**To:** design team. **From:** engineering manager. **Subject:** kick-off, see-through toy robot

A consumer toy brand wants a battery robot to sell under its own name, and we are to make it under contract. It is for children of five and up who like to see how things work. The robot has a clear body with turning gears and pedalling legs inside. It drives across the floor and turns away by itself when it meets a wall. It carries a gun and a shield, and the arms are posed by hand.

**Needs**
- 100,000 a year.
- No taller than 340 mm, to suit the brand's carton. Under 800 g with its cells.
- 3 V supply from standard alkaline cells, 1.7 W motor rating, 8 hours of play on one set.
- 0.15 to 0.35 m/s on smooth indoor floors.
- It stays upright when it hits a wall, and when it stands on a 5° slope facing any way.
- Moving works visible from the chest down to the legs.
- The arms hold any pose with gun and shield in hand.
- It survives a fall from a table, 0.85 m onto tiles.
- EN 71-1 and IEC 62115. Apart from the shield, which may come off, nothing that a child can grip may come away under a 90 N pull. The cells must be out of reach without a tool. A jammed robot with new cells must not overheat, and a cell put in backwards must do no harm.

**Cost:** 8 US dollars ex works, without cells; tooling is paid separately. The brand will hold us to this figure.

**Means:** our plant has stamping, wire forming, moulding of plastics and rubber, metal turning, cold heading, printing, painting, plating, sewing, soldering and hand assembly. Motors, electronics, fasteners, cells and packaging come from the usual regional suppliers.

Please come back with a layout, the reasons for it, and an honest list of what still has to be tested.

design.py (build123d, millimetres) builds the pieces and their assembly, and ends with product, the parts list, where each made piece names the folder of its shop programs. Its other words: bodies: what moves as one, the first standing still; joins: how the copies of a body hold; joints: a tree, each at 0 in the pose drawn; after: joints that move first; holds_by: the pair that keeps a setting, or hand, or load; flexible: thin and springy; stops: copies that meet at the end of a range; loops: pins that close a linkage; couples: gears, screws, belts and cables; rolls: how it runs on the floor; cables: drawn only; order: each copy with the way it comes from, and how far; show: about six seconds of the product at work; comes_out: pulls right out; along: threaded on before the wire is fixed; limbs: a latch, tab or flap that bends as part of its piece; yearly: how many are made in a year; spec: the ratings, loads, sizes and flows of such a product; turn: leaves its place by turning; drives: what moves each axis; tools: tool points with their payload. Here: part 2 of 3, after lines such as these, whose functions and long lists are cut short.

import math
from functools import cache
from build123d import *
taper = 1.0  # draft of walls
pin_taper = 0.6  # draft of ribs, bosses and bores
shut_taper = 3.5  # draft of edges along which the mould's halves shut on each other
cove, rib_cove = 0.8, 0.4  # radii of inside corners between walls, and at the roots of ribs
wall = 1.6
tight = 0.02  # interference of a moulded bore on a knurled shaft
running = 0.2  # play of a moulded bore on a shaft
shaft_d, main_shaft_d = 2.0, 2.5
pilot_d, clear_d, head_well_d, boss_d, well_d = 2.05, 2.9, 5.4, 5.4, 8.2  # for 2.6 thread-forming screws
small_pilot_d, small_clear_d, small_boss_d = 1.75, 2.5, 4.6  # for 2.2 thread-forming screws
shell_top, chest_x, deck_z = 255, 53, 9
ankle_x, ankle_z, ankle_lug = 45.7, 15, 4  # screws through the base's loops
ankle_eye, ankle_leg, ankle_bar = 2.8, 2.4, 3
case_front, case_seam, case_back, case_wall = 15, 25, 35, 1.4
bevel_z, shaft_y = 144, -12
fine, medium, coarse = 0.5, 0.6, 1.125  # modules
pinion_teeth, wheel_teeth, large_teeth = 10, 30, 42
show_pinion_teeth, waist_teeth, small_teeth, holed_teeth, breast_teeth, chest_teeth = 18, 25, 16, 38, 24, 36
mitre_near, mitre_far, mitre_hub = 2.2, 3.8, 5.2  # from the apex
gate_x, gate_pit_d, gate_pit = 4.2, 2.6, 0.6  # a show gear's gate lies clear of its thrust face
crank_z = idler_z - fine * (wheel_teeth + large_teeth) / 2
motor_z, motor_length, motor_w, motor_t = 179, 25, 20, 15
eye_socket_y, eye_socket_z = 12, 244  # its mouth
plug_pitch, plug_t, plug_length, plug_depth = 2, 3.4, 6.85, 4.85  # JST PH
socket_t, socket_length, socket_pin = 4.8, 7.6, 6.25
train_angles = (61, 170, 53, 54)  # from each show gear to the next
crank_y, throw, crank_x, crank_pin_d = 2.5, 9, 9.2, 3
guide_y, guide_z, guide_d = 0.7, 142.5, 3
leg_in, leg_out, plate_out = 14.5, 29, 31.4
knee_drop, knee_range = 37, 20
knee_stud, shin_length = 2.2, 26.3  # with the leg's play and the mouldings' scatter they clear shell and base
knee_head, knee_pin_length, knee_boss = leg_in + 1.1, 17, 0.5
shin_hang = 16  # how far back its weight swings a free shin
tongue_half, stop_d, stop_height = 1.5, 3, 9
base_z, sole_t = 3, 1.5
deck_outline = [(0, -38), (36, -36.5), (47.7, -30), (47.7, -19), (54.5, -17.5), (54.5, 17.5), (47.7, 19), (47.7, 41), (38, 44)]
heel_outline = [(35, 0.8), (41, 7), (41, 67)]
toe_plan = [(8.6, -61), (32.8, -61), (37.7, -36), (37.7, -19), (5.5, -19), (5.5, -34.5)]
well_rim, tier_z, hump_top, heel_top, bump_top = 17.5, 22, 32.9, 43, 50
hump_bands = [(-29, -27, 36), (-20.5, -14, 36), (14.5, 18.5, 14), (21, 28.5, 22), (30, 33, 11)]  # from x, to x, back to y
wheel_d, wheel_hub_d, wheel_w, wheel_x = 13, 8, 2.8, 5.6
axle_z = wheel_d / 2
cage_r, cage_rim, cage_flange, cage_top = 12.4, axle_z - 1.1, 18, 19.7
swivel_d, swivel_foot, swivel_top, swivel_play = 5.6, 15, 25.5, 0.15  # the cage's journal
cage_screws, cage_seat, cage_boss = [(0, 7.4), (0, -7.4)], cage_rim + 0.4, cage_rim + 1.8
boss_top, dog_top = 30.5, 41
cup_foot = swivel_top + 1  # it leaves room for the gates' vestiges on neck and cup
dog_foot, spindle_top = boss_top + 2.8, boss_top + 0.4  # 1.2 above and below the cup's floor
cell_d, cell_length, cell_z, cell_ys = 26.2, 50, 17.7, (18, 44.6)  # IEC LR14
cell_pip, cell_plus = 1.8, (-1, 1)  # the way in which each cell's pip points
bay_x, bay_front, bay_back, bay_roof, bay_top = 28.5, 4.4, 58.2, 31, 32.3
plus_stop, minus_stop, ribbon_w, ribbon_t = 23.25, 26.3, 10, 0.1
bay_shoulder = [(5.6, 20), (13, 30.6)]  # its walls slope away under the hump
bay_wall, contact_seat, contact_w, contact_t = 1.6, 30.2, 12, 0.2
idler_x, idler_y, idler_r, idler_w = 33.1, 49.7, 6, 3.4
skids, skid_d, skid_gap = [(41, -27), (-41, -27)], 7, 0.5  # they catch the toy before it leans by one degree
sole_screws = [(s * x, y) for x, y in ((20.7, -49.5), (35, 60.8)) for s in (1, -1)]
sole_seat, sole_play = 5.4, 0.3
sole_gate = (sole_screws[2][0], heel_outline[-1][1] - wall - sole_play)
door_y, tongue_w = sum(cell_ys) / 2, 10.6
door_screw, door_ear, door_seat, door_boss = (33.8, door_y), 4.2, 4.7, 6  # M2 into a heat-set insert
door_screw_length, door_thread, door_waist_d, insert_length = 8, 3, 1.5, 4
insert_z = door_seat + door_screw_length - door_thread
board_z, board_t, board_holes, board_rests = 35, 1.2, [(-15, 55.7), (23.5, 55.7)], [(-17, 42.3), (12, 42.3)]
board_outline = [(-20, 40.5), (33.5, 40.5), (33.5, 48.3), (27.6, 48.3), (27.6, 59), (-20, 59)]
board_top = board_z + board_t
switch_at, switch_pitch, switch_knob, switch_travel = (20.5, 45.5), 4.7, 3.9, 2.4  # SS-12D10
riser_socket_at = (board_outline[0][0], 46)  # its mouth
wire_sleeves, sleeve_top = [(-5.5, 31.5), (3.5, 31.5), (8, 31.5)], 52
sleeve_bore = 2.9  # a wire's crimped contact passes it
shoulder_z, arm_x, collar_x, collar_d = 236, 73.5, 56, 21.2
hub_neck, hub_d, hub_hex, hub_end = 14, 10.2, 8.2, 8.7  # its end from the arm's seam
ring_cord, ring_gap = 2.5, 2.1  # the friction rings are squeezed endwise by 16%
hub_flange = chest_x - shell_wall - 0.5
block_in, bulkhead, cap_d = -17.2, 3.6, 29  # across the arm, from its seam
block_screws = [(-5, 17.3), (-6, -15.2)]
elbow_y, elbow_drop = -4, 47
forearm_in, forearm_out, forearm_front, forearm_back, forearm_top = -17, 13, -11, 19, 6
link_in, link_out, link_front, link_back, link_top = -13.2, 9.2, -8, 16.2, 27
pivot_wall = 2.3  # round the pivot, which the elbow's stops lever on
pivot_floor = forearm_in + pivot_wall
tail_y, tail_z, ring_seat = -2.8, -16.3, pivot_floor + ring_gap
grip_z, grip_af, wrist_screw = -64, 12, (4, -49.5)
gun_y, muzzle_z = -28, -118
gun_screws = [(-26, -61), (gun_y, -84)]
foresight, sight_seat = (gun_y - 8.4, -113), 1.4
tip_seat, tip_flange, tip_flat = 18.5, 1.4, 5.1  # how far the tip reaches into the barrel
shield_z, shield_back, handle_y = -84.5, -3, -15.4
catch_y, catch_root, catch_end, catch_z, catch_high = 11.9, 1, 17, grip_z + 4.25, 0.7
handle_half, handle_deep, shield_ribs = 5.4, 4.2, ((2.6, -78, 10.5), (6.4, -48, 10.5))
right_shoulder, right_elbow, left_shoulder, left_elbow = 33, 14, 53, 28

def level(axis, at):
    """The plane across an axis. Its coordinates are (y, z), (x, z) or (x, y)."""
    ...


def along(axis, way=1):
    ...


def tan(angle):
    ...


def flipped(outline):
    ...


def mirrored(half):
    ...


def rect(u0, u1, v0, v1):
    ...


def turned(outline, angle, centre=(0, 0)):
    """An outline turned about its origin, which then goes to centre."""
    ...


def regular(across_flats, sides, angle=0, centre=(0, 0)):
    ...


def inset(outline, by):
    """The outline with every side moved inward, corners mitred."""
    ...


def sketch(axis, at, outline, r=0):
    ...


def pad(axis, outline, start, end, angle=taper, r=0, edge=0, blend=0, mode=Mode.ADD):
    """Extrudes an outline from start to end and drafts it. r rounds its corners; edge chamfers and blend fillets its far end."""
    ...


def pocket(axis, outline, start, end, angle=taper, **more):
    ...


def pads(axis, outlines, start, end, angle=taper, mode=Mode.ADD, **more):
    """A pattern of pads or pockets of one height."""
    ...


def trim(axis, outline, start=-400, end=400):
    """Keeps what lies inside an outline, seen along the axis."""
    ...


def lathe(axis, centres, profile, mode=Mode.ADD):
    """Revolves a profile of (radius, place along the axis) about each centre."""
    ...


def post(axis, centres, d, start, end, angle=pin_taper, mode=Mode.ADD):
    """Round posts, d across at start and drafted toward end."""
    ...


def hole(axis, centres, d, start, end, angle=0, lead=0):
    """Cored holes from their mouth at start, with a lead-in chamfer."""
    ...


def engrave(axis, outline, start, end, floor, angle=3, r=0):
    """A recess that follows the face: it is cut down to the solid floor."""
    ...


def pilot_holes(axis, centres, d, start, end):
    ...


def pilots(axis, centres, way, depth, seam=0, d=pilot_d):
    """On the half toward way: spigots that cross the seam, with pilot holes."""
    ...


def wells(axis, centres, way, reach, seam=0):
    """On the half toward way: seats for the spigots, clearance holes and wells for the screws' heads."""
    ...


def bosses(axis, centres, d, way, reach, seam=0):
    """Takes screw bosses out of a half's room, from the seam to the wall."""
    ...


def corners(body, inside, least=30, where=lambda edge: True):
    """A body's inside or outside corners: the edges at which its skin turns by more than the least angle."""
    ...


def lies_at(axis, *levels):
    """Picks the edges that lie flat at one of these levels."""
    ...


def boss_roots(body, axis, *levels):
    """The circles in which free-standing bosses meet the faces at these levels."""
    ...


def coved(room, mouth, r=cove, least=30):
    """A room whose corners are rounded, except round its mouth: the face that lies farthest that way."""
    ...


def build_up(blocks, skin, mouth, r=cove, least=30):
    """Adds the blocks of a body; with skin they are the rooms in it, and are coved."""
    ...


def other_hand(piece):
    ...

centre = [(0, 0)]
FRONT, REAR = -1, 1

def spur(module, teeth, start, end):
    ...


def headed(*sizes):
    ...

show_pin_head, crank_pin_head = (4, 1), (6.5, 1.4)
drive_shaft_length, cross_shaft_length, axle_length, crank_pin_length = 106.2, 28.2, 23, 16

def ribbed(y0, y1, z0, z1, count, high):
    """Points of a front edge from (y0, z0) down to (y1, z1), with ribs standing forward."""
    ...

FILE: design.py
@cache
def make_left_thigh():
    """Its origin is the crank pin; the slot in its outer plate slides on the hip stud."""
    reach = math.hypot(crank_y - guide_y, guide_z - crank_z)
    stops = [(tongue_half + stop_d / 2 + 0.05, stop_height), *turned([(-tongue_half - stop_d / 2 - 0.05, stop_height)], knee_range)]
    stops = [(y, z - knee_drop) for y, z in stops]
    with BuildPart() as thigh:
        pad("X", [(-4, 47.2), (3.1, 47.2), (3.5, 36), (4, 20), (5.6, 6), (5.6, -37), (3, -42), (-3, -42), (-7.6, -35), (-7.6, 24.3), (-4, 24.3)], leg_out, plate_out, 3)
        front = [(-6.4, 24.5), (-8.2, 24.5), (-8.2, 19), (-9.6, 17.5), (-9.8, 14.5), (-8.4, 11.5), *ribbed(-8.4, -8.4, 11, -9.5, 7, 0.9), *ribbed(-8.4, -8.8, -11, -27, 6, 0.9), (-10, -29.5), (-10, -33), (-8.8, -36), (-7.2, -36), (-7.2, -29), (-6.6, -10)]
        pad("X", front, leg_out, leg_in, 0.55)
        pad("X", rect(4, 5.6, -24, -6), leg_out, leg_in + 2, 0.55)
        post("X", centre, 6.6, leg_out, crank_x + 11.2)
        post("X", stops, stop_d + 0.15, leg_out, 19.5)
        hole("X", centre, crank_pin_d + running, crank_x + 11.2, plate_out, lead=0.3)
        stud = plate_out + knee_stud
        lathe("X", [(0, -knee_drop)], [(0, plate_out), (2.3, plate_out), (2.2, stud - 0.6), (1.6, stud), (0, stud)])
        post("X", [(0, -knee_drop)], small_boss_d, leg_out, leg_out - knee_boss)
        hole("X", [(0, -knee_drop)], shaft_d - tight, leg_out - knee_boss, knee_head + knee_pin_length, lead=0.2)
        pocket("X", rect(-guide_d / 2 - 0.15, guide_d / 2 + 0.15, reach - throw - 2, reach + throw + 2), leg_out, plate_out, -1, r=1.5)
    return thigh.part


def make_right_thigh():
    return other_hand(make_left_thigh())


def make_shin():
    """Its origin is the knee pin, in the middle of its width. It hangs on the pin by a bore that reaches to both sides of its weight."""
    half = (leg_out - leg_in) / 2 - 0.1
    plain = [(-2.4, 5.6), (-5.8, 2.4), (-6.2, -2.5), (-7.8, -3.5), (-11, -23), (-11, 1.3 - shin_length), (-8, -shin_length), (-5, -shin_length), (3.2, -14), (5.8, -4), (5.8, 2.4), (2.4, 5.6)]
    grooves = [(-7.8 + (z + 3.5) * 3.2 / 19.5 + dy, z + dz) for z in (-9.5, -15.5, -21) for dy, dz in ((0.1, 0.6), (0.6, 0), (-0.1, -0.6))]
    with BuildPart() as shin:
        for s in (1, -1):
            pad("X", [*plain[:4], *grooves, *plain[4:]], 0, s * half, 0.55)
            pocket("X", [(-4.4, -5), (-6, -5.6), (-8.8, 3.9 - shin_length), (-8.7, 1.9 - shin_length), (-6, 1.7 - shin_length), (1.6, -13.3), (4, -5)], s * half, s * 0.9, pin_taper, r=cove, blend=0.6)
            pad("X", rect(-tongue_half, tongue_half, 5, stop_height + 2), 0, s * 1.2)
            hole("X", centre, 7.8, s * half, s * 0.9, pin_taper)
            post("X", centre, 4.6, s * 0.9, s * (half - 1.2))
            hole("X", centre, shaft_d + 0.5, s * (half - 1.2), s * 3.5, 2)
        fillet(boss_roots(shin.part, "X", 0.9, -0.9), rib_cove)
        hole("X", centre, shaft_d + running, -half, half)
    return shin.part


def make_knee_pin():
    return headed(shaft_d, knee_pin_length, *show_pin_head)


# ================================================================ base
@cache
def toe(skin):
    with BuildPart() as body:
        pad("Z", inset(toe_plan, skin), base_z, 6.5)
        pad("Z", inset(toe_plan, skin + 3.5 * tan(taper)), 6.5, 26, 18)
        trim("X", inset([(-64, -3), (-64, 5.4), (-52.6, 16.8), (-50.2, 17.1), (-49.6, 19.55), (-33, 24.2), (-28.5, 24.2), (-28, -3)], skin))
        if not skin:
            fillet([e for e in body.edges() if e.bounding_box().max.Z > base_z + 0.1], 0.9)
        else:
            add(coved(body.part, along("Z", -1), least=40), mode=Mode.REPLACE)
        with BuildPart(mode=Mode.PRIVATE) as strap:
            with BuildSketch(level("X", 0)):
                with BuildLine():
                    Polyline((-36, 32 - skin), (-29.2 - skin, 32 - skin), (-29 - skin, 12), (-48.6 + skin, 12), (-48.4 + skin, 19.5))
                    RadiusArc((-48.4 + skin, 19.5), (-36, 32 - skin), 12.8 - skin)
                make_face()
            extrude(amount=40)
            pad("Z", inset(rect(16.8, 25.4, -60, -20), skin), 12, 33, mode=Mode.INTERSECT)
        build_up([strap.part], skin, along("Z", -1))
    return body.part


def cell_hump(skin):
    with BuildPart() as hump:
        pad("Z", inset(mirrored([(33, 1.1), (39, 7.6), (39, 52.4), (32.3, 52.4), (32.3, 61.8)]), skin), base_z, hump_top - skin, 0.6)
        trim("X", inset([(-2, -3), (-2, 17.5), (10, 34), (70, 34), (70, -3)], skin))
    return hump.part


def base_body(skin):
    """Deck, toes, and the heel in three tiers over the cell bay."""
    tier = lambda outline, start, top, angle, **more: pad("Z", inset(outline, skin), start, top - skin, angle, mode=Mode.PRIVATE, **more)
    blocks = [tier(mirrored(deck_outline), base_z, deck_z, 3, edge=0 if skin else 0.6),
              tier(mirrored(heel_outline), base_z, tier_z, 0.6),
              cell_hump(skin),
              tier(mirrored([(38, 35), (38, 51.8), (31.7, 51.8), (31.7, 61.45)]), 30, heel_top, 1.5),
              tier(rect(-10, 12.4, 27, 42), 30, heel_top, 1.5),
              tier(rect(11, 37, 39.6, 51.4), 40, bump_top, 3, blend=0 if skin else 1.4)]
    with BuildPart() as body:
        build_up(blocks, skin, along("Z", -1))
        add([toe(skin), other_hand(toe(skin))])
    return body.part


def cage_room():
    with BuildPart() as room:
        lathe("Z", [(0, shaft_y)], [(0, base_z), (14.4, base_z), (14.2, well_rim), (14, tier_z - wall), (0, tier_z - wall)])
        pad("Z", rect(-14, 14, shaft_y, 9), base_z, tier_z - wall, 0.8)
    return room.part


def ankle_loop(s):
    x, side, top = s * ankle_x, ankle_eye / 2 + ankle_leg, ankle_z + ankle_eye / 2 + ankle_bar
    with BuildPart() as loop:
        pad("Z", rect(x - 9, x + 9, -ankle_lug - 0.08, ankle_lug + 0.08), base_z, top + 1, 0.55)
        pad("Y", [(x - side - 0.2, 0), (x + side + 0.2, 0), (x + side, top), (x - side, top)], -9, 9, 0, r=1.3, mode=Mode.INTERSECT)
    return loop.part


def ankle_opening(s):
    """A loop's eye, and the hole in the deck by which the mould's core reaches it."""
    x, side, top = s * ankle_x, ankle_eye / 2, ankle_z + ankle_eye / 2
    foot = side + top * tan(shut_taper)
    with BuildPart() as eye:
        pad("Z", rect(x - 9, x + 9, -ankle_lug, ankle_lug), top + 0.5, base_z, -shut_taper)
        pad("Y", [(x - foot, 0), (x + foot, 0), (x + side, top), (x - side, top)], -9, 9, 0, r=1.3, mode=Mode.INTERSECT)
    return eye.part


def pole_marks(y, plus, roof):
    """Plus and minus, sunk in the roof over a cell."""
    bars = [turned(rect(-3.5, 3.5, -0.7, 0.7), angle, (s * 16, y)) for s, angle in ((plus, 0), (plus, 90), (-plus, 90))]
    pads("Z", bars, roof, roof + 0.3, 10, Mode.SUBTRACT)


def tier_roots(body):
    """The level inside corners whose ledge is wide enough for a cove."""
    on_ledge = lambda at: at.Z < deck_z + 1 or all(body.is_inside(at + (x, y, -0.1)) for x, y in regular(2 * cove, 4))
    return [edge for edge in corners(body, True, where=lies_at("Z", deck_z, well_rim, tier_z, hump_top, heel_top)) if on_ledge(edge @ 0.1) and on_ledge(edge @ 0.9)]


def make_base():
    cage = [(0, shaft_y)]
    with BuildPart() as room:
        add(base_body(wall))
        add(cage_room())
        bosses("Z", sole_screws, boss_d, 1, 20, sole_seat + sole_t)
        for s in (1, -1):  # these ribs keep the rear contacts on their wall, and the roof the front ones
            pocket("Z", rect(s * 28.3, s * 30.9, 48.9, 50.5), contact_seat + 1.1, bump_top, -0.55)
            for y, x in ((-ankle_lug - 1.6, 15.5), (ankle_lug + 1.6, 37)):  # these carry each ankle loop to the skirt and the heel or the well
                pocket("Z", rect(s * x, s * 54, y - 0.7, y + 0.7), base_z + sole_t + 0.2, deck_z, -0.55)
    with BuildPart() as base:
        add(base_body(0))
        post("Z", cage, 32, base_z, well_rim, 0.8)  # the cage's well, open in front above its rim
        pad("Z", rect(-15.9, 15.9, shaft_y + 1, 8), base_z, tier_z, 0.8)
        fillet(tier_roots(base.part), cove)
        raised = cell_hump(-0.8)
        add([raised & pad("Z", rect(x0, x1, 1.8, y), tier_z, heel_top, 2, mode=Mode.PRIVATE) for x0, x1, y in hump_bands])
        pad("Z", rect(*hump_bands[1][:2], 34, 36), hump_top, heel_top - 1, 2)
        pads("Z", [rect(30.5, 35.5, 13 + 2.8 * k, 14.4 + 2.8 * k) for k in range(7)], hump_top, hump_top + 1.2, 10)  # ribbed pipe on the left
        post("Z", wire_sleeves, 5.3, heel_top, sleeve_top, taper)
        add(room.part, mode=Mode.SUBTRACT)
        thrust, rim = swivel_foot + 0.05, tier_z - wall
        lathe("Z", cage, [(0, rim), (11.7, rim), (11.6, 24.4), (9.2, 26.4), (9.1, 28), (8.3, 28.4), (8.1, boss_top), (0, boss_top)])
        lathe("Z", cage, [(0, rim), (0, 28.9), (6.4, 28.9), (7.4, 25.6), (10, 23.6), (10.1, rim)], Mode.SUBTRACT)
        post("Z", cage, swivel_d + 2.8, thrust, 28.9, -0.55)  # the cage's bearing, greased
        hole("Z", cage, swivel_d + swivel_play, thrust, boss_top, 0.55, 0.3)
        add([split(ankle_loop(s), Plane.XY.offset(deck_z - 1), mode=Mode.PRIVATE) for s in (1, -1)])  # loops for the shells' lowest screws
        add([ankle_opening(s) for s in (1, -1)], mode=Mode.SUBTRACT)
        pilot_holes("Z", sole_screws[:2], pilot_d, sole_seat + sole_t, 15.6)
        pilot_holes("Z", sole_screws[2:], pilot_d, sole_seat + sole_t, tier_z - 1.5)
        pocket("Z", [(sole_gate[0] + x, sole_gate[1] + y) for x, y in rect(-2.5, 2.5, 0, sole_play + gate_pit)], base_z, base_z + 2.2, 3)  # room for the vestige of the sole's gate
        (x, y), half = switch_at, switch_knob / 2 + 0.5
        pocket("Z", rect(x - half - switch_travel / 2, x + half + switch_travel / 2, y - half, y + half), bump_top - wall, bump_top)
        hole("Z", wire_sleeves, sleeve_bore, sleeve_top, heel_top - wall, 0.55, 0.3)
        pole_marks(cell_ys[0], cell_plus[0], hump_top - wall)
    return base.part


def cell_bay():
    """The room for the cells, with the slot for the door's tongue. Only a pip reaches the plus leaf between its shoulders, so a reversed cell makes no contact.
    Short ribs at the minus end stop a jolted cell, and let it tilt in and out."""
    top, beside = base_z + sole_t, contact_w / 2 + 0.4
    with BuildPart() as room:
        add(coved(pad("Z", rect(-bay_x, bay_x, bay_front, bay_back), top, bay_roof, 0.55, mode=Mode.PRIVATE), along("Z", -1)))
        pad("Z", rect(-bay_x - bay_wall - 0.4, -bay_x + 1, door_y - tongue_w / 2 - 0.4, door_y + tongue_w / 2 + 0.4), base_z, top + 3.4, shut_taper)
        for y, plus in zip(cell_ys, cell_plus):
            for s, way in ((s, way) for s in (1, -1) for way in (1, -1)):
                end, low = (plus_stop, cell_z - 1) if s == plus else (minus_stop, cell_z + 3)
                rib = pad("Z", rect(s * end, s * (bay_x + 1), y + way * beside, y + way * (beside + 1.9)), bay_roof, top, 0.55, mode=Mode.PRIVATE)
                ramp = [(s * end, bay_top), (s * end, low), (s * (bay_x + 1), low - (bay_x + 1 - end) / tan(35)), (s * (bay_x + 1), bay_top)]
                add(rib & pad("Y", ramp, 0, bay_back, 0, mode=Mode.PRIVATE), mode=Mode.SUBTRACT)
    return room.part


def bay_core():
    """The mould's core in the bay: over the open front it follows the walls' slope, and it leaves the board's pilot holes to the cavity."""
    with BuildPart() as core:
        add(cell_bay())
        trim("X", [(0, 0), (0, 20), *bay_shoulder, (bay_shoulder[1][0] + 1, bay_top), (70, bay_top), (70, 0)])
        hole("Z", board_holes, small_clear_d, bay_top, bay_roof - 1.5)
    return core.part


def make_sole():
    """Closes the base; carries the cell bay, the board, the idlers and the skids."""
    top = base_z + sole_t
    bay = rect(-bay_x, bay_x, bay_front, bay_back)
    with BuildPart() as sole:
        for outline in (mirrored(deck_outline), mirrored(heel_outline), toe_plan, flipped(toe_plan)):
            pad("Z", inset(outline, wall + sole_play), base_z, top, 3, r=cove)
        with BuildPart(mode=Mode.PRIVATE) as walls:
            pad("Z", inset(bay, -bay_wall), top, bay_top, 0.55)
            trim("X", [(0, 0), (0, 20), *bay_shoulder, (36.9, 30.6), (37.1, 40), (70, 40), (70, 0)])
        add(walls.part)
        fillet(corners(sole.part, True, where=lies_at("Z", top)), cove)
        post("Z", sole_screws, head_well_d + 2.4, top, sole_seat + sole_t)
        post("Z", [door_screw], 7.6, top, insert_z + insert_length + 2.3, 2)
        pad("Z", rect(bay_x + 0.6, door_screw[0], door_y - 3, door_y + 3), top, insert_z + insert_length + 2.3, 2)
        with BuildPart(mode=Mode.PRIVATE) as noses:
            post("Z", skids, skid_d, base_z, skid_gap, 15)
            fillet(noses.edges().group_by(Axis.Z)[0], 2)
        add(noses.part)
        post("Z", skids, skid_d, top, deck_z - wall, taper)  # they bear on the deck
        hole("Z", skids, skid_d - 2.6, deck_z - wall, skid_gap + 1.6, 6)
        pad("Z", rect(bay_x + 1, door_screw[0] + 5, door_y - door_ear - 1.6, door_y + door_ear + 1.6), top, door_boss + 1.4, 3)
        for s in (1, -1):
            for x in (idler_x - 1.9, idler_x + idler_w + 0.3):
                pad("Z", rect(s * x, s * (x + 1.6), idler_y - 3.2, idler_y + 3.2), top, idler_r + 3, pin_taper)
            pocket("Z", rect(s * (idler_x - 0.3), s * (idler_x + idler_w + 0.3), idler_y - 6.5, idler_y + 6.5), base_z, top, 0)
            hole("X", [(idler_y, idler_r)], shaft_d - tight, s * 41, s * (idler_x - 2))
        add(cell_bay(), mode=Mode.SUBTRACT)
        pad("Z", rect(-8, 10.4, 29, 38), bay_roof, bay_top, 3)  # it shuts the wires off from the bay
        pole_marks(cell_ys[1], cell_plus[1], bay_roof)
        post("Z", board_holes, small_boss_d, bay_top, board_z)
        post("Z", board_holes, small_boss_d - 0.4, bay_roof, bay_roof - 2, 3)
        pilot_holes("Z", board_holes, small_pilot_d, board_z, bay_roof - 0.9)
        post("Z", board_rests, 2.2, bay_top, board_z, 2)
        pocket("Z", inset(bay, -0.7), base_z, top)
        pocket("Z", rect(bay_x, door_screw[0] + 3.7, door_y - door_ear - 0.3, door_y + door_ear + 0.3), base_z, top)
        hole("Z", [door_screw], 7.2, top, door_boss, taper)
        for s in (1, -1):
            for y in cell_ys:
                pocket("Z", rect(s * (bay_x - 4.4), s * (bay_x + 3), y - contact_w / 2 - 0.2, y + contact_w / 2 + 0.2), contact_seat, bay_top + 1, -1)
        hole("Z", [(0, shaft_y)], 2 * cage_r + 2.2, base_z, top)
        hole("Z", sole_screws, head_well_d, base_z, sole_seat, pin_taper)
        hole("Z", sole_screws, clear_d, sole_seat, sole_seat + sole_t)
        hole("Z", [door_screw], 4.5, door_boss, insert_z, taper)  # room for the screw's clip
        hole("Z", [door_screw], 3, insert_z, insert_z + insert_length + 1)
    return sole.part


def make_battery_door():
    top = base_z + sole_t
    with BuildPart() as door:
        pad("Z", inset(rect(-bay_x, bay_x, bay_front, bay_back), -0.45), top, base_z, 3)
        pad("Z", rect(bay_x, door_screw[0] + 3.45, door_y - door_ear, door_y + door_ear), top, base_z, 3)
        post("Z", [door_screw], 6.7, top, door_boss, 3)
        pad("Z", rect(-bay_x - 3.6, -bay_x + 2.4, door_y - tongue_w / 2, door_y + tongue_w / 2), top, top + 1.5, 3)  # tongue
        pad("Z", rect(-24, 24, door_y - 0.6, door_y + 0.6), top, top + 4)
        hole("Z", [door_screw], 4.5, base_z, door_seat, taper)
        hole("Z", [door_screw], 2.3, door_seat, door_boss)
    return door.part


def make_cell_ribbon():
    """Cemented to the bay's front wall and laid over both cells; a pull on its end lifts them out."""
    r = cell_d / 2 + ribbon_t / 2 + 0.02
    front, rear = cell_ys[0] - 0.25, cell_ys[1]
    with BuildPart() as ribbon:
        with BuildLine(Plane.YZ) as path:
            Line((front - r, cell_z - 10), (front - r, cell_z))
            CenterArc((front, cell_z), r, 180, -90)
            Line((front, cell_z + r), (rear, cell_z + r))
            CenterArc((rear, cell_z), r, 90, -165)
        with BuildSketch(Plane((0, front - r, cell_z - 10))):
            Rectangle(ribbon_w, ribbon_t)
        sweep(path=path.wire())
    return ribbon.part


contact_r, contact_tail, contact_eye, contact_eye_d = 0.8, 6, 2.2, 1.6
contact_legs = ((90, 0.25), (100, 1.8), (-27.8, 10.4), (60, 1.6))  # each bend and the straight after it; the leaf presses on the cell
contact_grip = 0.04  # by so much the clip pinches each face of the wall
contact_back = bay_wall / 2 - contact_grip + contact_t  # the tail's outer face


def make_cell_contact():
    """A leaf that clips over the bay's end wall; its origin is the middle of that wall's top."""
    r = contact_r + contact_t / 2
    x = contact_back - contact_t / 2
    with BuildPart() as contact:
        with BuildLine() as path:
            leg = Line((x, -contact_tail), (x, 0))
            for angle, length in contact_legs:
                bend = JernArc(leg @ 1, leg % 1, r, angle)
                leg = Line(bend @ 1, bend @ 1 + (bend % 1) * length)
        with BuildSketch(Plane((x, -contact_tail, 0), x_dir=(1, 0, 0), z_dir=(0, 1, 0))):
            Rectangle(contact_t, contact_w)
        sweep(path=path.wire())
        hole("X", [(contact_eye - contact_tail, 0)], contact_eye_d, 0, 2)  # for the wire
    return contact.part


# ================================================================ bump-and-go drive
def make_cage():
    """It swivels in the base's boss on a long neck, which stands in a well so that the thrust face lies close above the wheels."""
    spindle_foot, bearing_z = axle_z + mitre_hub + 0.1, axle_z - 0.05
    with BuildPart() as room:
        post("Z", centre, 2 * cage_r - 2.8, cage_rim, cage_flange + 0.1, taper)
        bosses("Z", cage_screws, small_boss_d, 1, 14, cage_boss)
        bosses("Z", centre, 5, 1, 8, spindle_foot)
        bosses("Z", centre, swivel_d + 6.4, 1, 8, swivel_foot - 1.4)
        for s in (1, -1):
            pocket("Z", rect(-0.6, 0.6, s * cage_screws[0][1], s * 13), cage_boss + 0.3, cage_flange + 1, -pin_taper)
            pocket("Z", rect(s * (wheel_x + wheel_w + 0.2), s * 13, -2.6, 2.6), cage_rim, cage_flange + 1, -pin_taper)
    with BuildPart() as cage:
        post("Z", centre, 2 * cage_r + 0.25, cage_flange, cage_rim)
        spur(fine, 52, cage_flange, cage_top)
        add(room.part, mode=Mode.SUBTRACT)
        hole("Z", centre, swivel_d + 3.8, cage_top, swivel_foot, taper)
        top_r = swivel_d / 2 - (swivel_top - swivel_foot) * tan(0.55)
        lathe("Z", centre, [(0, swivel_foot), (swivel_d / 2, swivel_foot), (top_r, swivel_top - 0.3), (top_r - 0.3, swivel_top), (0, swivel_top)])
        hole("Z", centre, shaft_d + running, spindle_foot, swivel_top, lead=0.2)
        pilot_holes("Z", cage_screws, small_pilot_d, cage_boss, cage_flange - 1)
        slot_x = axle_length / 2 + 1.5
        pocket("Z", rect(-slot_x, slot_x, -1.1, 1.1), cage_rim, bearing_z, 0)
        hole("X", [(0, bearing_z)], shaft_d + running, -slot_x, slot_x)
    return cage.part


def cover_body():
    with BuildPart() as body:
        lathe("X", [(0, axle_z)], [(0, 0.8), (3.4, 0.95), (5.1, 2.5), (5.1, 4.5), (1.8, 7.5), (0, 7.5)])
        split(bisect_by=Plane.XY.offset(cage_rim - sole_t), keep=Keep.BOTTOM)
        post("Z", centre, 2 * cage_r - 0.1, cage_rim, cage_rim - sole_t, 3)
    return body.part


def wheel_window(s):
    return pad("Z", rect(s * (wheel_x - 0.35), s * (wheel_x + wheel_w + 0.35), -wheel_d / 2 - 0.4, wheel_d / 2 + 0.4), cage_rim, 0, 1, r=0.5, mode=Mode.PRIVATE)


def make_cage_cover():
    """Only the wheels pass through it: a blister shuts the gear in, and the screws' heads are sunk."""
    low = cage_rim - sole_t
    with BuildPart() as cover:
        add(cover_body())
        post("Z", cage_screws, 6.8, cage_rim, cage_boss, 3)
        lathe("X", [(0, axle_z)], [(0, 1.8), (3, 1.9), (4.25, 2.9), (4.25, mitre_far + 0.25), (2.45, mitre_far + 0.3), (2.45, wheel_x), (0, wheel_x)], Mode.SUBTRACT)
        add([wheel_window(s) for s in (1, -1)], mode=Mode.SUBTRACT)
        hole("Z", cage_screws, 4.5, low, cage_seat, taper)
        hole("Z", cage_screws, small_clear_d, cage_seat, cage_boss)
    return cover.part


def tyre_lugs(mode):
    """They key the tyre to its wheel, round it and along it."""
    for angle in range(0, 360, 60):
        pad("Z", turned(rect(wheel_hub_d / 2 - 0.5, wheel_hub_d / 2 + 0.6, -0.9, 0.9), angle), wheel_w / 2 - 0.5, wheel_w / 2 + 0.5, 0, mode=mode)


def make_drive_wheel():
    with BuildPart() as wheel:
        post("Z", centre, wheel_hub_d, 0, wheel_w, 0)
        tyre_lugs(Mode.ADD)
        hole("Z", centre, shaft_d - tight, 0, wheel_w, lead=0.2)
    return wheel.part


def make_tyre():
    with BuildPart() as tyre:
        post("Z", centre, wheel_d, 0.1, wheel_w - 0.1, 0)
        fillet(tyre.edges().filter_by(GeomType.CIRCLE), 0.6)
        hole("Z", centre, 0.97 * wheel_hub_d, 0, wheel_w)
        tyre_lugs(Mode.SUBTRACT)
    return tyre.part


def make_idler_wheel():
    with BuildPart() as wheel:
        post("Z", centre, 2 * idler_r, 0, idler_w, 0)
        fillet(wheel.edges().filter_by(GeomType.CIRCLE), 1)
        for face, way in ((0, 1), (idler_w, -1)):
            lathe("Z", centre, [(2.4, face), (2.5, face + way), (4.3, face + way), (4.4, face)], Mode.SUBTRACT)
        hole("Z", centre, shaft_d + running, 0, idler_w)
    return wheel.part


def make_coupling_cup():
    """It stops on the spindle's end."""
    floor = boss_top + 0.2
    with BuildPart() as cup:
        post("Z", centre, 11, floor, floor + 6)
        post("Z", centre, swivel_d - 0.5, floor, cup_foot)
        hole("Z", centre, 7.7, floor + 6, floor + 1.4, 1, lead=0.6)
        pocket("Z", rect(-1.5, 1.5, -7, 7), floor + 6, floor + 1.4)
        hole("Z", centre, shaft_d - tight, cup_foot, spindle_top, lead=0.2)
    return cup.part


def make_coupling_dog():
    with BuildPart() as dog:
        post("Z", centre, 6.6, dog_foot, dog_top)
        pad("Z", rect(-1.1, 1.1, -5.3, 5.3), dog_foot, dog_foot + 3.6)
        hole("Z", centre, main_shaft_d - tight, dog_top, dog_foot, lead=0.2)
    return dog.part


# ================================================================ arms (the left one; x runs outward from its seam)
def make_shoulder_hub():
    """The shell's collar holds it by its hexagon neck. The arm turns on it, between its shoulder and the friction ring under the cap."""
    inner, shoulder, ring, end = hub_flange, arm_x + block_in, arm_x + bulkhead + ring_gap - 0.1, arm_x + hub_end
    with BuildPart() as hub:
        lathe("X", centre, [(0, 47.2), (10.45, 47.2), (10.5, inner), (0, inner)])
        pad("X", regular(hub_neck, 6, 30), inner, shoulder, 0.55)
        post("X", centre, hub_d, shoulder, ring, 0.55)
        pad("X", regular(hub_hex, 6, 30), ring, end, 0.55, edge=0.4)
        lathe("X", centre, [(0, 47.2), (8.8, 47.2), (8.7, inner - 2.2), (5.1, inner - 2.2), (5, shoulder - 2.8), (2.95, shoulder - 1.8), (2.68, end - 1.5), (0, end - 1.5)], Mode.SUBTRACT)
        hole("X", centre, clear_d, end - 1.5, end)
    return hub.part


def make_shoulder_cap():
    """Its socket is keyed on the hub, and the socket's end presses the ring"""
    rim, crown_x, socket_r, mouth = 16, 20.5, 6.7, bulkhead + ring_gap
    roots = [(rim - 0.6, cap_d / 2 - wall - 0.15), (rim + 2.1, socket_r + 0.12)]
    with BuildPart() as cap:
        with BuildSketch(Plane.XY) as section:
            with BuildLine():
                Polyline((rim + 2.5, 11), (rim, cap_d / 2 - 0.15), (8, cap_d / 2), (8, cap_d / 2 - wall), roots[0], (rim + 1.1, 10.2), roots[1], (mouth, socket_r), (mouth, 0), (crown_x, 0))
                RadiusArc((crown_x, 0), (rim + 2.5, 11), -32)
            make_face()
            fillet([section.vertices().sort_by_distance(root)[0] for root in roots], cove)
        revolve(axis=Axis.X)
        pocket("X", regular(hub_hex + 0.1, 6, 30), mouth, crown_x - 1.9, 0.55, blend=rib_cove)
        post("X", centre, boss_d, hub_end, crown_x - 1, -pin_taper)
        pilot_holes("X", centre, pilot_d, hub_end, crown_x - 2.5)
    return cap.part


@cache
def block_body(way, skin, plain=False):
    with BuildPart() as body:
        pad("Y", inset([(block_in, 20), (-14, 24.5), (5, 26.5), (9.3, 22.5), (15.5, -25), (12.5, -29.5), (-14.5, -33), (block_in, -31)], skin), 0, way * 22)
        trim("X", inset([(way * y, z) for y, z in ((-5, 32), (10, 32), (16.8, 22), (20.2, -36), (-5, -36))], skin))
        trim("Z", inset([(x, way * y) for x, y in ((-22, -5), (-22, 7), (-10, 25), (22, 25), (22, -5))], skin))
        if not skin and not plain:
            fillet([e for e in body.edges() if e.bounding_box().size.Y > 0.1 or abs(e.center().Y) > 0.1], 1)
        if way == FRONT and not plain:  # the step at the inner corner
            pocket("Y", inset(rect(-24, -12.3, -40, -14), -skin), -24, -14.2 + skin, 2)
    return body.part


def upper_arm_half(way):
    skin = wall + (0.1 if way == FRONT else 0.4)
    fin = link_top - elbow_drop
    with BuildPart() as room:
        add(block_body(way, skin))
        pocket("Y", rect(bulkhead - 1.4, bulkhead, -10, 10), 0, way * 22, -0.5)
        for s in (1, -1):  # webs that take the friction ring's thrust to the inner wall
            pocket("Y", rect(block_in, bulkhead - 0.7, s * 5.7, s * 7), 0, way * 22, -0.5)
        pocket("Y", rect(-20, 20, block_screws[1][1] - 1.4, block_screws[1][1]), 0, way * 22, -0.5)  # it ties the lower boss to both walls
        pocket("Y", rect(-20, 20, fin - 3.7, fin - 2.4), 0, way * 22, -0.5)  # this rib holds the elbow link by its sides
        add([coved(cell, along("Y", -way), cove if cell.center().Z > fin else rib_cove, 40) for cell in room.solids()], mode=Mode.REPLACE)
        bosses("Y", block_screws, boss_d if way == FRONT else well_d, way, 22)
        edge = abs(elbow_y + (link_front if way == FRONT else link_back)) + 0.2
        pocket("Y", rect(-20, 20, fin - 0.1, fin + 1.2), way * edge, way * 22, -0.5)  # and this one by its fin
        if way == REAR:  # the rim that the link levers on
            pocket("Y", [(-20, -36), (20, -36), (20, -26.3), (link_in + 1, -29.3), (link_in + 1, fin - 3), (-20, fin - 3)], 0, 22, -0.5)
    with BuildPart() as half:
        add(block_body(way, 0))
        add(block_body(way, -1, True) & pad("Y", turned(rect(-7, 7, 8.5, 32), 4, (-1.5, 0)), 0, way * 22, r=2, mode=Mode.PRIVATE))  # pad over the top
        with BuildPart(mode=Mode.PRIVATE) as knob:
            with Locations((9.6, 0, 18.2)):
                Sphere(2.6, rotation=(0, 0, 30))
            split(bisect_by=Plane.XZ, keep=Keep.TOP if way == FRONT else Keep.BOTTOM)
        add(knob.part)
        add(room.part, mode=Mode.SUBTRACT)
        hole("X", centre, hub_d + running, block_in - 0.1, bulkhead + 0.1, 0.55)
        hole("X", centre, cap_d + 0.3, 7, 18)
        pocket("Y", rect(link_in - 0.3, link_out + 0.3, -40, fin - 1), 0, way * edge, pin_taper, blend=0.5)
        pocket("Y", rect(link_in - 0.3, link_out + 0.3, -40, fin - 5.6), way * edge, 0, -shut_taper)  # its mouth
    return half.part


@cache
def make_left_upper_arm_front():
    emblem = lambda outline: turned(outline, 4, (-0.5, -9.5))
    floor = block_body(FRONT, 0.7, True)
    with BuildPart() as half:
        add(upper_arm_half(FRONT))
        engrave("Y", emblem(rect(-8.5, 8.5, -8, 8)), -21, -16, floor, r=2.5)
        add(pad("Y", emblem(rect(-6.3, 6.3, -5.8, 5.8)), -17.6, -21, 3, r=1.5, mode=Mode.PRIVATE) & block_body(FRONT, 0.1, True) - block_body(FRONT, 1, True))
        for angle in (45, -45):
            engrave("Y", emblem(turned(rect(-5.2, 5.2, -0.7, 0.7), angle)), -21, -17, floor, 1)
        for x in (-2.6, 0, 2.6):
            engrave("Y", emblem(rect(x - 0.7, x + 0.7, 7, 11.8)), -21, -16, floor, 1)
        pilots("Y", block_screws, FRONT, 15)
    return half.part


@cache
def make_left_upper_arm_rear():
    with BuildPart() as half:
        add(upper_arm_half(REAR))
        wells("Y", block_screws, REAR, 23)
    return half.part


def make_right_upper_arm_front():
    return other_hand(make_left_upper_arm_front())


def make_right_upper_arm_rear():
    return other_hand(make_left_upper_arm_rear())


def ring_recess():
    """The friction ring's seat in the link."""
    with BuildPart() as recess:
        post("X", centre, 15.4, link_in, ring_seat, 10)
    return recess.part


@cache
def make_left_elbow_link():
    """Its origin is the elbow. Straight, its tail meets a rib in the forearm; bent, the forearm's front wall meets its throat."""
    outline = [(-6.6, 2.8), (-6.6, -2.8), (tail_y, -6.6), (tail_y, tail_z), (3, tail_z), (11.7, -11.7), (link_back, -2), (link_back, link_top), (link_front, link_top), (link_front, 13), (forearm_top + 0.05, 13), (forearm_top + 0.05, 6.6), (-2.8, 6.6)]
    with BuildPart() as room:
        pad("X", inset(outline, 1.5), link_in, link_out - 1.5, 0.55)
        bosses("X", centre, 14.6, 1, 24, link_in)
        for rib in (rect(5, 18, 13, 14.5), rect(5, 18, 5.1, 6.6), [(6.5, 13), (6.5, 14.5), (-1, 27), (-2.6, 27), (5, 14.2)]):
            pocket("X", rib, link_in, link_out, -0.55)
    with BuildPart() as link:
        pad("X", outline, link_in, link_out, 0.55)
        fillet(corners(link.part, True), cove)
        pad("X", rect(link_back - 1, link_back + 3, link_top - 2, link_top - 0.3), link_in, 6, 0.55)  # fin
        add([coved(cell, along("X", -1)) for cell in room.solids()], mode=Mode.SUBTRACT)
        add(ring_recess(), mode=Mode.SUBTRACT)
        hole("X", centre, well_d + 0.7, ring_seat, link_out, 0.55)
    return link.part


def make_right_elbow_link():
    return other_hand(make_left_elbow_link())

def catch_rib(way):
    """Takes a rib out of the fist's room; the shield's catch clicks behind it."""
    pocket("X", rect(catch_y - 1.5, catch_y - 0.1, -90, grip_z + 9), 0, way * 22, -0.55)


def forearm_body(way, skin):
    """way is 1 for the outer half and -1 for the inner; the origin is the elbow."""
    side, seam = forearm_out if way > 0 else forearm_in, along("X", -way)
    knuckles = [(-9, -36), (11, -36), (10.4, -70), (8.6, -76), (4.5, -79.8), (-9, -82.5)] if way > 0 else [(9, -36), (-11, -36), (-13, -47), (-16, -54), (-15.4, -68), (-13, -75), (-7, -79.3), (9, -82.5)]
    grooves = [(-12, 2.5), (-9, 0), *((y + dy, cut) for y in (-3, 5, 13) for dy, cut in ((-1, 0), (0, 0.7), (1, 0))), (19, 0), (22, 2.5)]
    with BuildPart() as fist:
        if skin:
            pad("Y", inset(knuckles, skin + 0.2), -12, 22, 0)
        else:
            loft([sketch("Y", y, inset(knuckles, cut)) for y, cut in grooves], ruled=True)
        pad("X", inset([(-9.5, -42), (forearm_front, -52), (forearm_front, -87), (21, -87), (21, -56), (17, -42)], skin), 0, way * 20, mode=Mode.INTERSECT)
        if skin:
            add(coved(fist.part, seam), mode=Mode.REPLACE)
            catch_rib(way)
    with BuildPart() as cuff:
        pad("X", inset(rect(forearm_front, forearm_back, -46, forearm_top + 6), skin), 0, side - way * skin, 0.8, edge=3 - 0.6 * skin)
        if way < 0:
            pocket("X", inset(rect(-16, -7, -33, -11), -skin), -20, -12 + skin, 3)  # notch in the inner edge
    with BuildPart() as body:
        build_up([cuff.part], skin, seam)
        pocket("X", rect(-20, 30, forearm_top + skin, 20), 0, way * 20, -0.8)
        if way < 0:
            bulge = pad("X", inset([(-10.6, -52), (-10.6, -69), (-4, -71), (3, -66), (3, -53), (-4, -47.5)], skin), -11, -19.6 + skin, 3, edge=3 - 0.6 * skin, mode=Mode.PRIVATE)  # thumb
        else:
            bulge = pad("X", inset([(-5, -42), (-5, -57), (-1, -61), (12, -61), (15, -57), (15, -42)], skin), 6, 12.6 - skin, 3, edge=0 if skin else 1, mode=Mode.PRIVATE)  # back of the hand
        build_up([bulge], skin, seam)
        build_up([fist.part], skin, seam, rib_cove, 60)
    return body.part


def grip_section(y, across_flats, lift=0):
    return sketch("Y", y, regular(across_flats, 8, 0, (0, grip_z + lift)))


def forearm_half(way):
    with BuildPart() as room:
        add(forearm_body(way, wall))
        bosses("X", [wrist_screw], boss_d if way > 0 else well_d, way, 22)
        pocket("X", rect(-14, tail_y - 0.13, tail_z + 0.6, tail_z + 2.4), 0, way * 22, -0.55)  # the elbow's stop
        catch_rib(way)
        if way < 0:
            pocket("X", rect(-20, 12, -12, 20), forearm_in, pivot_floor, 62)
        for y, out, low in ((forearm_front + pivot_wall, -1, -2), (forearm_back - wall, 1, forearm_top - 1.2)):  # leaning lands for the mould to shut on; the front one backs the stop
            pocket("X", rect(y - out * 0.05, y + out * 3, low, forearm_top + 6), 0, way * 22, -shut_taper)
    with BuildPart() as half:
        add(forearm_body(way, 0))
        rib = pad("X", rect(forearm_front - 1.1, forearm_front + 1, -40, -7), 0, way * 5, 3, mode=Mode.PRIVATE)  # along the seam, with round ends
        add(rib & pad("Y", rect(-4.2, 4.2, -39.5, -7.5), forearm_front + 1, forearm_front - 1.3, 12, r=3.9, mode=Mode.PRIVATE))
        add(room.part, mode=Mode.SUBTRACT)
        pad("Y", regular(grip_af, 8, 0, (0, grip_z)), -14, 24, 0, mode=Mode.SUBTRACT)
        for y in (forearm_front, catch_y - 1.5):  # lead-ins for the shield's peg
            loft([grip_section(y - 0.3, grip_af + 1.6), grip_section(y + 0.6, grip_af - 0.2)], mode=Mode.SUBTRACT)
    return half.part


pivot_end = 5  # where the inner half's pivot tube meets the outer half's boss


@cache
def make_left_forearm_outer():
    floor = forearm_out - wall
    with BuildPart() as half:
        add(forearm_half(1))
        pad("X", rect(-1.5, 9.5, -37, -6), forearm_out, forearm_out + 0.8, 20)
        pads("X", [rect(-0.8, 8.8, -36 + 2.2 * k, -34.8 + 2.2 * k) for k in range(10)], forearm_out + 0.8, forearm_out + 2, 4)
        pad("X", rect(-0.8, 8.8, -14, -7), forearm_out + 0.8, forearm_out + 2, 15)
        lathe("X", centre, [(0, floor), (6, floor), (5.9, link_out), (4.6, link_out), (4.5, floor - 0.4), (3.45, floor - 0.4), (3.3, pivot_end), (0, pivot_end)])
        pilots("X", centre, 1, 6.7, pivot_end)
        pilots("X", [wrist_screw], 1, 10)
    return half.part


@cache
def make_left_forearm_inner():
    with BuildPart() as half:
        add(forearm_half(-1))
        post("X", centre, well_d, pivot_end, forearm_in + wall, -0.55)
        post("X", centre, 9.2, forearm_in, forearm_in - 3.9, 2)
        fillet(boss_roots(half.part, "X", forearm_in, pivot_floor), rib_cove)
        wells("X", centre, -1, 27, pivot_end)
        wells("X", [wrist_screw], -1, 22)
    return half.part


def make_right_forearm_outer():
    return other_hand(make_left_forearm_outer())


def make_right_forearm_inner():
    return other_hand(make_left_forearm_inner())


# ================================================================ gun and shield (the origin of the gun's halves and of the shield's handle is the elbow, like the forearm's)
@cache
def gun_body(skin):
    y = gun_y
    rings = [(r, -91.2 - 2.5 * k - dz) for k in range(4) for r, dz in ((6.5, 0), (7.3, 0.5), (7.3, 1.7))]
    barrel = [(0, -89), (6.5, -89.3), *rings, (6.6, -101.6), (6.6, muzzle_z + 0.3), (0, muzzle_z)]
    seat = muzzle_z + tip_seat + 0.1
    bore = [(0, -87), (5.2, -87.3), (5.2, seat + 1.4), (3.6, seat + 1.3), (3.6, seat + 0.05), (5.8, seat), (5.8, seat - tip_flange - 0.2), (4.78, seat - tip_flange - 0.25), (4.6, muzzle_z - 1), (0, muzzle_z - 1)]
    with BuildPart() as body:
        lathe("Z", [(0, y)], bore if skin else barrel)
        split(bisect_by=Plane.YZ)
        block = lambda outline, half, **more: pad("X", inset(outline, skin), 0, half - skin, 2, mode=Mode.PRIVATE, **more)
        build_up([block([(y - 8, -41), (y - 5, -39), (y + 6, -41), (y + 10, -47), (y + 10, -58), (y - 9, -58), (y - 9.5, -50)], 5, edge=0 if skin else 0.8),
                  block([(y - 8, -53), (y - 10, -58), (y - 9, -76), (y - 6.8, -92), (y + 7, -92), (y + 10, -80), (y + 16.6, -74), (y + 16.6, -54)], 6.6, edge=0 if skin else 1.2),
                  block(rect(y - 4.5, y + 4.5, -91, -70), 9.6, blend=0 if skin else 1.6)], skin, along("X", -1), skin / 2)  # the last is the side pod
        pad("Y", inset(regular(grip_af - 0.1, 8, 0, (0, grip_z)), skin), y + 12, 20.6 - skin, 0, r=skin / 2)  # grip
        split(bisect_by=Plane.YZ)
        trim("Z", [(-1, -60), (-1, 20.6 - skin), (12, 20.4 - skin), (12, -60)])
    return body.part


def gun_half(d):
    y = gun_y
    with BuildPart() as room:
        add(gun_body(1.4))
        bosses("X", gun_screws, d, 1, 12)
    with BuildPart() as half:
        add(gun_body(0))
        post("X", gun_screws[:1], 11.5, 6, 8.6, 12)  # drum
        post("X", [(y + 1, -46.5)], 7, 4, 6.8, 12)
        post("X", [foresight], 5.6, 0, 5.2, taper)
        pad("X", [(y - 7.8, -43.5), (y - 10.2, -45), (y - 11, -52), (y - 8.6, -54)], 0, 3.2, 3, edge=0.6)  # back sight
        pad("X", [(y - 5, -108), (y - 11, -111), (y - 11.5, -116.5), (y - 5, -117.4)], 0, 1.8, 3)
        for k in range(5):  # ribbed pipe on the breech
            pad("X", rect(y - 10 + 0.15 * k, y - 6, -87.6 - 2 * k, -86.2 - 2 * k), 0, 2.2, 3)
        for k in range(3):
            pad("X", turned(rect(-2.6, 2.6, -0.55, 0.55), 25, (y + 9, -66 - 2.6 * k)), 6, 7.5, 4)
        pad("X", rect(forearm_front + wall + 0.15, forearm_front + wall + 1.7, grip_z - 8, grip_z + 8), 0, 2.6, 2)  # collar inside the fist
        add(room.part, mode=Mode.SUBTRACT)
    return half.part


def make_gun_inner():
    with BuildPart() as half:
        add(gun_half(well_d))
        wells("X", gun_screws, 1, 10)
        hole("X", [foresight], 1.9, 0, sight_seat)  # a 1.7 screw shuts the muzzle
        hole("X", [foresight], 3.45, sight_seat, 6, -pin_taper)
    return half.part


def make_gun_outer():
    with BuildPart() as half:
        add(other_hand(gun_half(boss_d)))
        pilots("X", gun_screws, -1, 7.2)
        pilot_holes("X", [foresight], 1.35, 0, -4.2)
    return half.part


def make_gun_tip():
    with BuildPart() as tip:
        lathe("Z", centre, [(3.3, tip_seat), (5.7, tip_seat), (5.7, tip_seat - tip_flange), (4.72, tip_seat - tip_flange), (4.45, -10.6), (3.6, -12), (2.6, -12), (2.4, -11.5), (0, -11.5), (0, -10), (3, -10)])
        trim("Z", rect(-9, tip_flat, -9, 9))  # a flat on the flange leaves room for the gate's vestige
    return tip.part


def shield_crown(skin):
    with BuildPart() as crown_block:
        pad("Z", inset(mirrored([(10.3, 26.7), (14.2, 19), (18.6, 6.5), (13, -3.5)]), skin + shield_back * tan(12)), shield_back, 13, 12)
        trim("Y", inset(mirrored([(0, 12.4), (22, 5), (22, -8)]), skin))
        trim("X", inset([(-9, -8), (-9, 1), (11, 12.8), (30, 8), (30, -8)], skin))
        for s in (1, -1):  # facets from the peak to the corners
            split(bisect_by=Plane((0, 22, 12.4), z_dir=(s * 0.5, 0.15, 1)).offset(-skin), keep=Keep.BOTTOM)
    return crown_block.part


def shield_body(skin):
    outline = mirrored([(12, 19.5), (23.7, 15.3), (27.8, 2), (41.2, -9.3), (34.4, -34.8), (27.8, -40.2), (14.3, -79.5), (9.6, -85.6)])
    with BuildPart() as body:
        pad("Z", inset(outline, skin), shield_back, 5 - skin, 2, edge=2.6 - 0.6 * skin)
        add(shield_crown(skin))
    return body.part


def shield_boss(half, top, slope):
    return pad("Z", mirrored(half), 4, top, slope, mode=Mode.PRIVATE)


def make_shield():
    socket = rect(-handle_half - 0.1, handle_half + 0.1, -handle_y - handle_deep, -handle_y + handle_deep)
    with BuildPart() as room:
        add(coved(shield_body(2), along("Z", -1), least=40))
        pocket("Z", inset(socket, -1.7), shield_back, 13, -pin_taper)
        for s in (1, -1):
            for x, low, high in shield_ribs:  # behind the sunk field
                pocket("Z", rect(s * x - 0.8, s * x + 0.8, low, high), shield_back, 13, -pin_taper)
        add([coved(cell, along("Z", -1), rib_cove, 60) for cell in room.solids()], mode=Mode.REPLACE)
    with BuildPart() as shield:
        add(shield_body(0))
        field = mirrored([(0, -16), (10.5, -4.6), (21.5, -9), (12.4, -71.8), (0, -78.4)])
        pocket("Z", field, 5, 4, 30)
        pad("Z", inset(field, 2.2), 4, 4.8, 20)
        add(shield_boss([(0, 3.4), (7.4, -5), (0, -14.4)], 7.4, 32))
        add(shield_boss([(4.2, -26.2), (8.2, -35.6), (4.2, -52.4)], 6.6, 48))
        for y, half, step, count in ((-21, 14.4, 0.35, 6), (-43, 11.2, 0.5, 11)):  # two louvred fields
            pads("Z", [rect(-half + step * k, half - step * k, y - 2.5 * k - 0.85, y - 2.5 * k + 0.85) for k in range(count)], 4.8, 5.3, 25)
        lathe("Z", [(13.8, -13.8), (-13.8, -13.8)], [(1.2, 4.8), (1.4, 5.4), (2, 5.4), (2.3, 4.8)])
        for s in (1, -1):  # two oval slots
            pocket("Z", turned(rect(-3.9, 3.9, -11, 11), -7 * s, (s * 28.8, -22.4)), 5, 4, 20, r=3.8)
            pad("Z", turned(rect(-2.3, 2.3, -9, 9), -7 * s, (s * 28.8, -22.4)), 4, 5, 25, r=2.2)
        add(room.part, mode=Mode.SUBTRACT)
        pocket("Z", inset(socket, -0.1), shield_back, 8.6, pin_taper)
        hole("Z", [(0, -handle_y)], 4, 8.6, 8.6 + gate_pit, 15)  # room for the vestige of the handle's gate
    return shield.part


def make_shield_handle():
    """An octagonal peg with a springy catch for the left fist, on an arm that is cemented into the shield."""
    across = grip_af - running
    ramps = ((catch_y - 0.45, -0.1), (catch_y + 0.95, catch_high), (catch_y + 1.35, catch_high), (catch_end, -0.1))  # 30 degrees to pull out, 12 to push in
    slit = [(catch_root, catch_z), (catch_root, catch_z - 1.2), (catch_end + 1.2, catch_z - 1.2), (catch_end + 1.2, catch_z + 4), (catch_end, catch_z + 4), (catch_end, catch_z)]
    with BuildPart() as catch:
        loft([grip_section(y, across, lift) for y, lift in ramps], ruled=True)
        trim("Y", rect(-3, 3, catch_z, catch_z + 4))
    with BuildPart() as handle:
        loft([grip_section(handle_y, across), grip_section(19.2, across), grip_section(20.8, across - 2)], ruled=True)
        add(catch.part)
        trim("Z", mirrored([(0, 20.6), (7, 20.4), (7, -30)]))
        for s in (1, -1):
            pad("X", rect(handle_y - handle_deep, handle_y + handle_deep, shield_z - 8.5, grip_z + 7.2), 0, s * handle_half)
            pocket("X", rect(handle_y - 1.6, handle_y + 1.6, shield_z - 6.9, grip_z + 5.2), s * 7, s * 1.8)
            pocket("X", slit, 0, s * 7, -0.55)
            pocket("X", rect(catch_root, catch_end + 0.6, catch_z - 0.6, catch_z + 4), s * 2.4, s * 7, -0.55)
            for y0, y1, z in ((-9.8, catch_root - 2, 2), (catch_root, 6, 1), (7.6, 17.6, 1)):
                pocket("X", rect(y0, y1, grip_z - 2.2, grip_z + z), s * 7, s * 1.4)
    return handle.part


# ================================================================ flasher board and bought parts
switch_pins = [(switch_at[0] + k * switch_pitch, switch_at[1]) for k in (-1, 0, 1)]
socket_pins = [(riser_socket_at[0] + socket_pin, riser_socket_at[1] + k * plug_pitch) for k in (1, 0, -1)]
switch_pin_d, socket_pin_d = 1.7, 0.75


def make_flasher_board():
    with BuildPart() as board:
        extrude(sketch("Z", 0, board_outline, 1), board_t)
        for centres, d in ((board_holes, small_clear_d), (switch_pins, switch_pin_d), (socket_pins, socket_pin_d)):
            hole("Z", centres, d, 0, board_t)
    return board.part


def plug_outline(ways):
    """A JST PH housing with its key, seen from the wires."""
    half = ways * plug_pitch / 2 + 0.3
    return mirrored([(0.8, socket_t / 2), (0.8, plug_t / 2), (half, plug_t / 2), (half, -plug_t / 2)])


def socket_outline(ways, at=(0, 0)):
    half = ways * plug_pitch / 2 + 0.95
    return turned(rect(-half, half, -socket_t / 2, socket_t / 2), 0, at)


def plug(ways):
    """Its origin, like its socket's, is the socket's mouth."""
    with BuildPart() as housing:
        pad("Z", inset(plug_outline(ways), -tight / 2), -plug_depth, plug_length - plug_depth, 0)
        pad("Z", socket_outline(ways), plug_length - plug_depth - 0.8, plug_length - plug_depth, 0)
    return housing.part


def socket(ways):
    with BuildPart() as housing:
        pad("Z", socket_outline(ways), 0, -socket_length, 0)
        pocket("Z", plug_outline(ways), 0, -plug_depth, 0)
    return housing.part


def make_riser_socket():
    with BuildPart() as header:
        add(socket(3))
        post("Y", [(k * plug_pitch, -socket_pin) for k in (-1, 0, 1)], socket_pin_d - 0.15, -socket_t / 2, -socket_t / 2 - 3.4, 0)
    return header.part


def make_eye_socket():
    inside = eye_socket_y - case_front - case_wall
    with BuildPart() as receptacle:
        add(socket(2))
        pad("Z", inset(socket_outline(2), -1), inside, inside - 1, 0)
        pocket("Z", plug_outline(2), 0, -plug_depth, 0)
    return receptacle.part


def tapping_screw(d, length):
    head, high = 1.9 * d, 0.83 * d
    with BuildPart() as screw:
        lathe("Z", centre, [(0, -length), (0.1 * d, -length), (d / 2, 0.8 * d - length), (d / 2, 0), (head / 2, 0), (head / 2, 0.58 * high), (0.33 * head, high), (0, high)])
        for angle in (0, 90):
            pocket("Z", turned(rect(-0.45 * d, 0.45 * d, -0.11 * d, 0.11 * d), angle), high, 0.35 * high, 0)
    return screw.part


def make_door_screw():
    """A captive M2 with an ISO 7045 head: its waist slides through the clip until the thread is free, and no further."""
    tip, waist = -door_screw_length, door_thread - door_screw_length
    with BuildPart() as screw:
        lathe("Z", centre, [(0, tip), (0.75, tip), (1, tip + 0.25), (1, waist), (door_waist_d / 2, waist), (door_waist_d / 2, 0), (2, 0), (2, 0.7), (1.2, 1.6), (0, 1.6)])
        for angle in (0, 90):
            pocket("Z", turned(rect(-0.95, 0.95, -0.22, 0.22), angle), 1.6, 0.5, 0)
    return screw.part


def make_door_clip():  # DIN 6799 1.5
    with BuildPart() as clip:
        post("Z", centre, 4, 0, 0.4, 0)
        hole("Z", centre, door_waist_d, 0, 0.4)
        pocket("Z", [(0, -0.64), (0.8, -0.64), (2.2, -0.9), (2.2, 0.9), (0.8, 0.64), (0, 0.64)], 0, 0.4, 0)
    return clip.part


def make_door_insert():
    with BuildPart() as insert:
        post("Z", centre, 3, 0, -insert_length, 0)
        hole("Z", centre, 2, 0, -insert_length)
    return insert.part


def make_motor_can():
    with BuildPart() as can:
        post("Z", centre, motor_w, 0, -motor_length, 0)
        trim("Z", rect(-motor_w, motor_w, -motor_t / 2, motor_t / 2))
        post("Z", centre, 6, 0, 1.6, 0)
        post("Z", centre, 10, -motor_length, -motor_length - 2, 0)
        for s in (1, -1):
            pad("Z", rect(s * 6.5, s * 8.5, -0.2, 0.2), -motor_length, -motor_length - 4.5, 0)
        hole("Z", centre, shaft_d + 0.04, 1.6, -motor_length - 1)
    return can.part


def make_motor_shaft():
    with BuildPart() as shaft:
        post("Z", centre, shaft_d, -motor_length - 0.95, 9.5, 0)
    return shaft.part


def make_switch_body():
    half = switch_knob / 2
    with BuildPart() as body:
        pad("Z", rect(-6.35, 6.35, -3.35, 3.35), 0, 6.4, 0)
        for x in (-switch_pitch, 0, switch_pitch):
            pad("Z", rect(x - 0.4, x + 0.4, -0.65, 0.65), 0, -3.4, 0)
        pocket("Z", rect(-half - switch_travel / 2, half + switch_travel / 2, -half - 0.05, half + 0.05), 6.4, 3, 0)
    return body.part


def make_switch_slider():
    with BuildPart() as slider:
        pad("Z", regular(switch_knob, 4, 45), 3.05, 16.4, 0)
    return slider.part


def make_cell():
    with BuildPart() as cell:
        post("Z", centre, cell_d, -cell_length / 2, cell_length / 2 - cell_pip, 0)
        fillet(cell.edges().filter_by(GeomType.CIRCLE), 0.8)
        post("Z", centre, 7, cell_length / 2 - cell_pip, cell_length / 2, 0)
    return cell.part


def make_led():
    with BuildPart() as led:
        post("Z", centre, 3.8, 0, 1, 0)
        post("Z", centre, 3, 1, 5.16, 0)
        fillet(led.edges().sort_by(Axis.Z)[-1], 1.35)
        for s in (1, -1):
            pad("Z", rect(s * 1, s * 1.5, -0.25, 0.25), 0, -4, 0)
    return led.part


def o_ring(bore, cord):
    with BuildPart() as ring:
        Torus((bore + cord) / 2, cord / 2)
    return ring.part


# ================================================================ places
def aimed(at, z_dir, x_dir=None, turn=0):
    return Plane(at, x_dir or ((0, 1, 0) if z_dir[0] else (1, 0, 0)), z_dir).location * Rot(Z=turn)


def forward(at, y, turn=0):
    """Its own z points to the front; turn is counterclockwise, seen from there."""
    return aimed((at[0], y, at[1]), (0, -1, 0), turn=turn)


def backward(at, y, turn=0):
    return aimed((at[0], y, at[1]), (0, 1, 0), turn=-turn)


def meshed(turn, teeth, other_teeth, toward):
    """How a gear must be turned to mesh with one that is turned so, and from which it lies at the angle toward."""
    return toward + 180 + (180 - (turn - toward) * teeth) / other_teeth


compound_turn = meshed(90, pinion_teeth, wheel_teeth, -90)
output_turn = meshed(compound_turn, pinion_teeth, wheel_teeth, -90)
idler_turn = meshed(output_turn, wheel_teeth, large_teeth, -90)
leg_turn = meshed(idler_turn, large_teeth, wheel_teeth, -90)
show_pairs = ((show_pinion_teeth, waist_teeth), (small_teeth, holed_teeth), (small_teeth, holed_teeth), (breast_teeth, chest_teeth))
show_turns = [0]
for pair, toward in zip(show_pairs, train_angles):
    show_turns.append(meshed(show_turns[-1], *pair, toward))

LEFT, RIGHT = 1, -1
sides = {"left": LEFT, "right": RIGHT}
pose = {LEFT: (left_shoulder, left_elbow), RIGHT: (right_shoulder, right_elbow)}
upper_arm = {s: Pos(s * arm_x, 0, shoulder_z) * Rot(X=-pose[s][0]) for s in pose}
elbow = {s: upper_arm[s] * Pos(0, elbow_y, -elbow_drop) for s in pose}
forearm = {s: elbow[s] * Rot(X=-pose[s][1]) for s in pose}


def thigh_lean(s, turn=0):
    """How far back a thigh leans once the cranks have turned so far."""
    y, z = turned([(0, -s * throw)], turn, (crank_y, crank_z))[0]
    return math.degrees(math.atan2(y - guide_y, guide_z - z))


def knee_bend(s, turn=0):
    return min(max(shin_hang - thigh_lean(s, turn), 0), knee_range)


thigh = {s: Pos(0, crank_y, crank_z - s * throw) * Rot(X=thigh_lean(s)) for s in pose}
knee = {s: thigh[s] * Pos(s * (leg_in + leg_out) / 2, 0, -knee_drop) * Rot(X=knee_bend(s)) for s in pose}
contact_x = bay_x + bay_wall / 2 - (contact_seat - base_z - sole_t) * tan(0.55)
cell_pads = {"plus": (31.2, 46.4), "minus": (31.2, 42.4)}
riser_socket = aimed((*riser_socket_at, board_top + socket_t / 2), (-1, 0, 0), (0, -1, 0))
eye_socket = forward((0, eye_socket_z), eye_socket_y)
UP, DOWN = (0, 0, 1), (0, 0, -1)
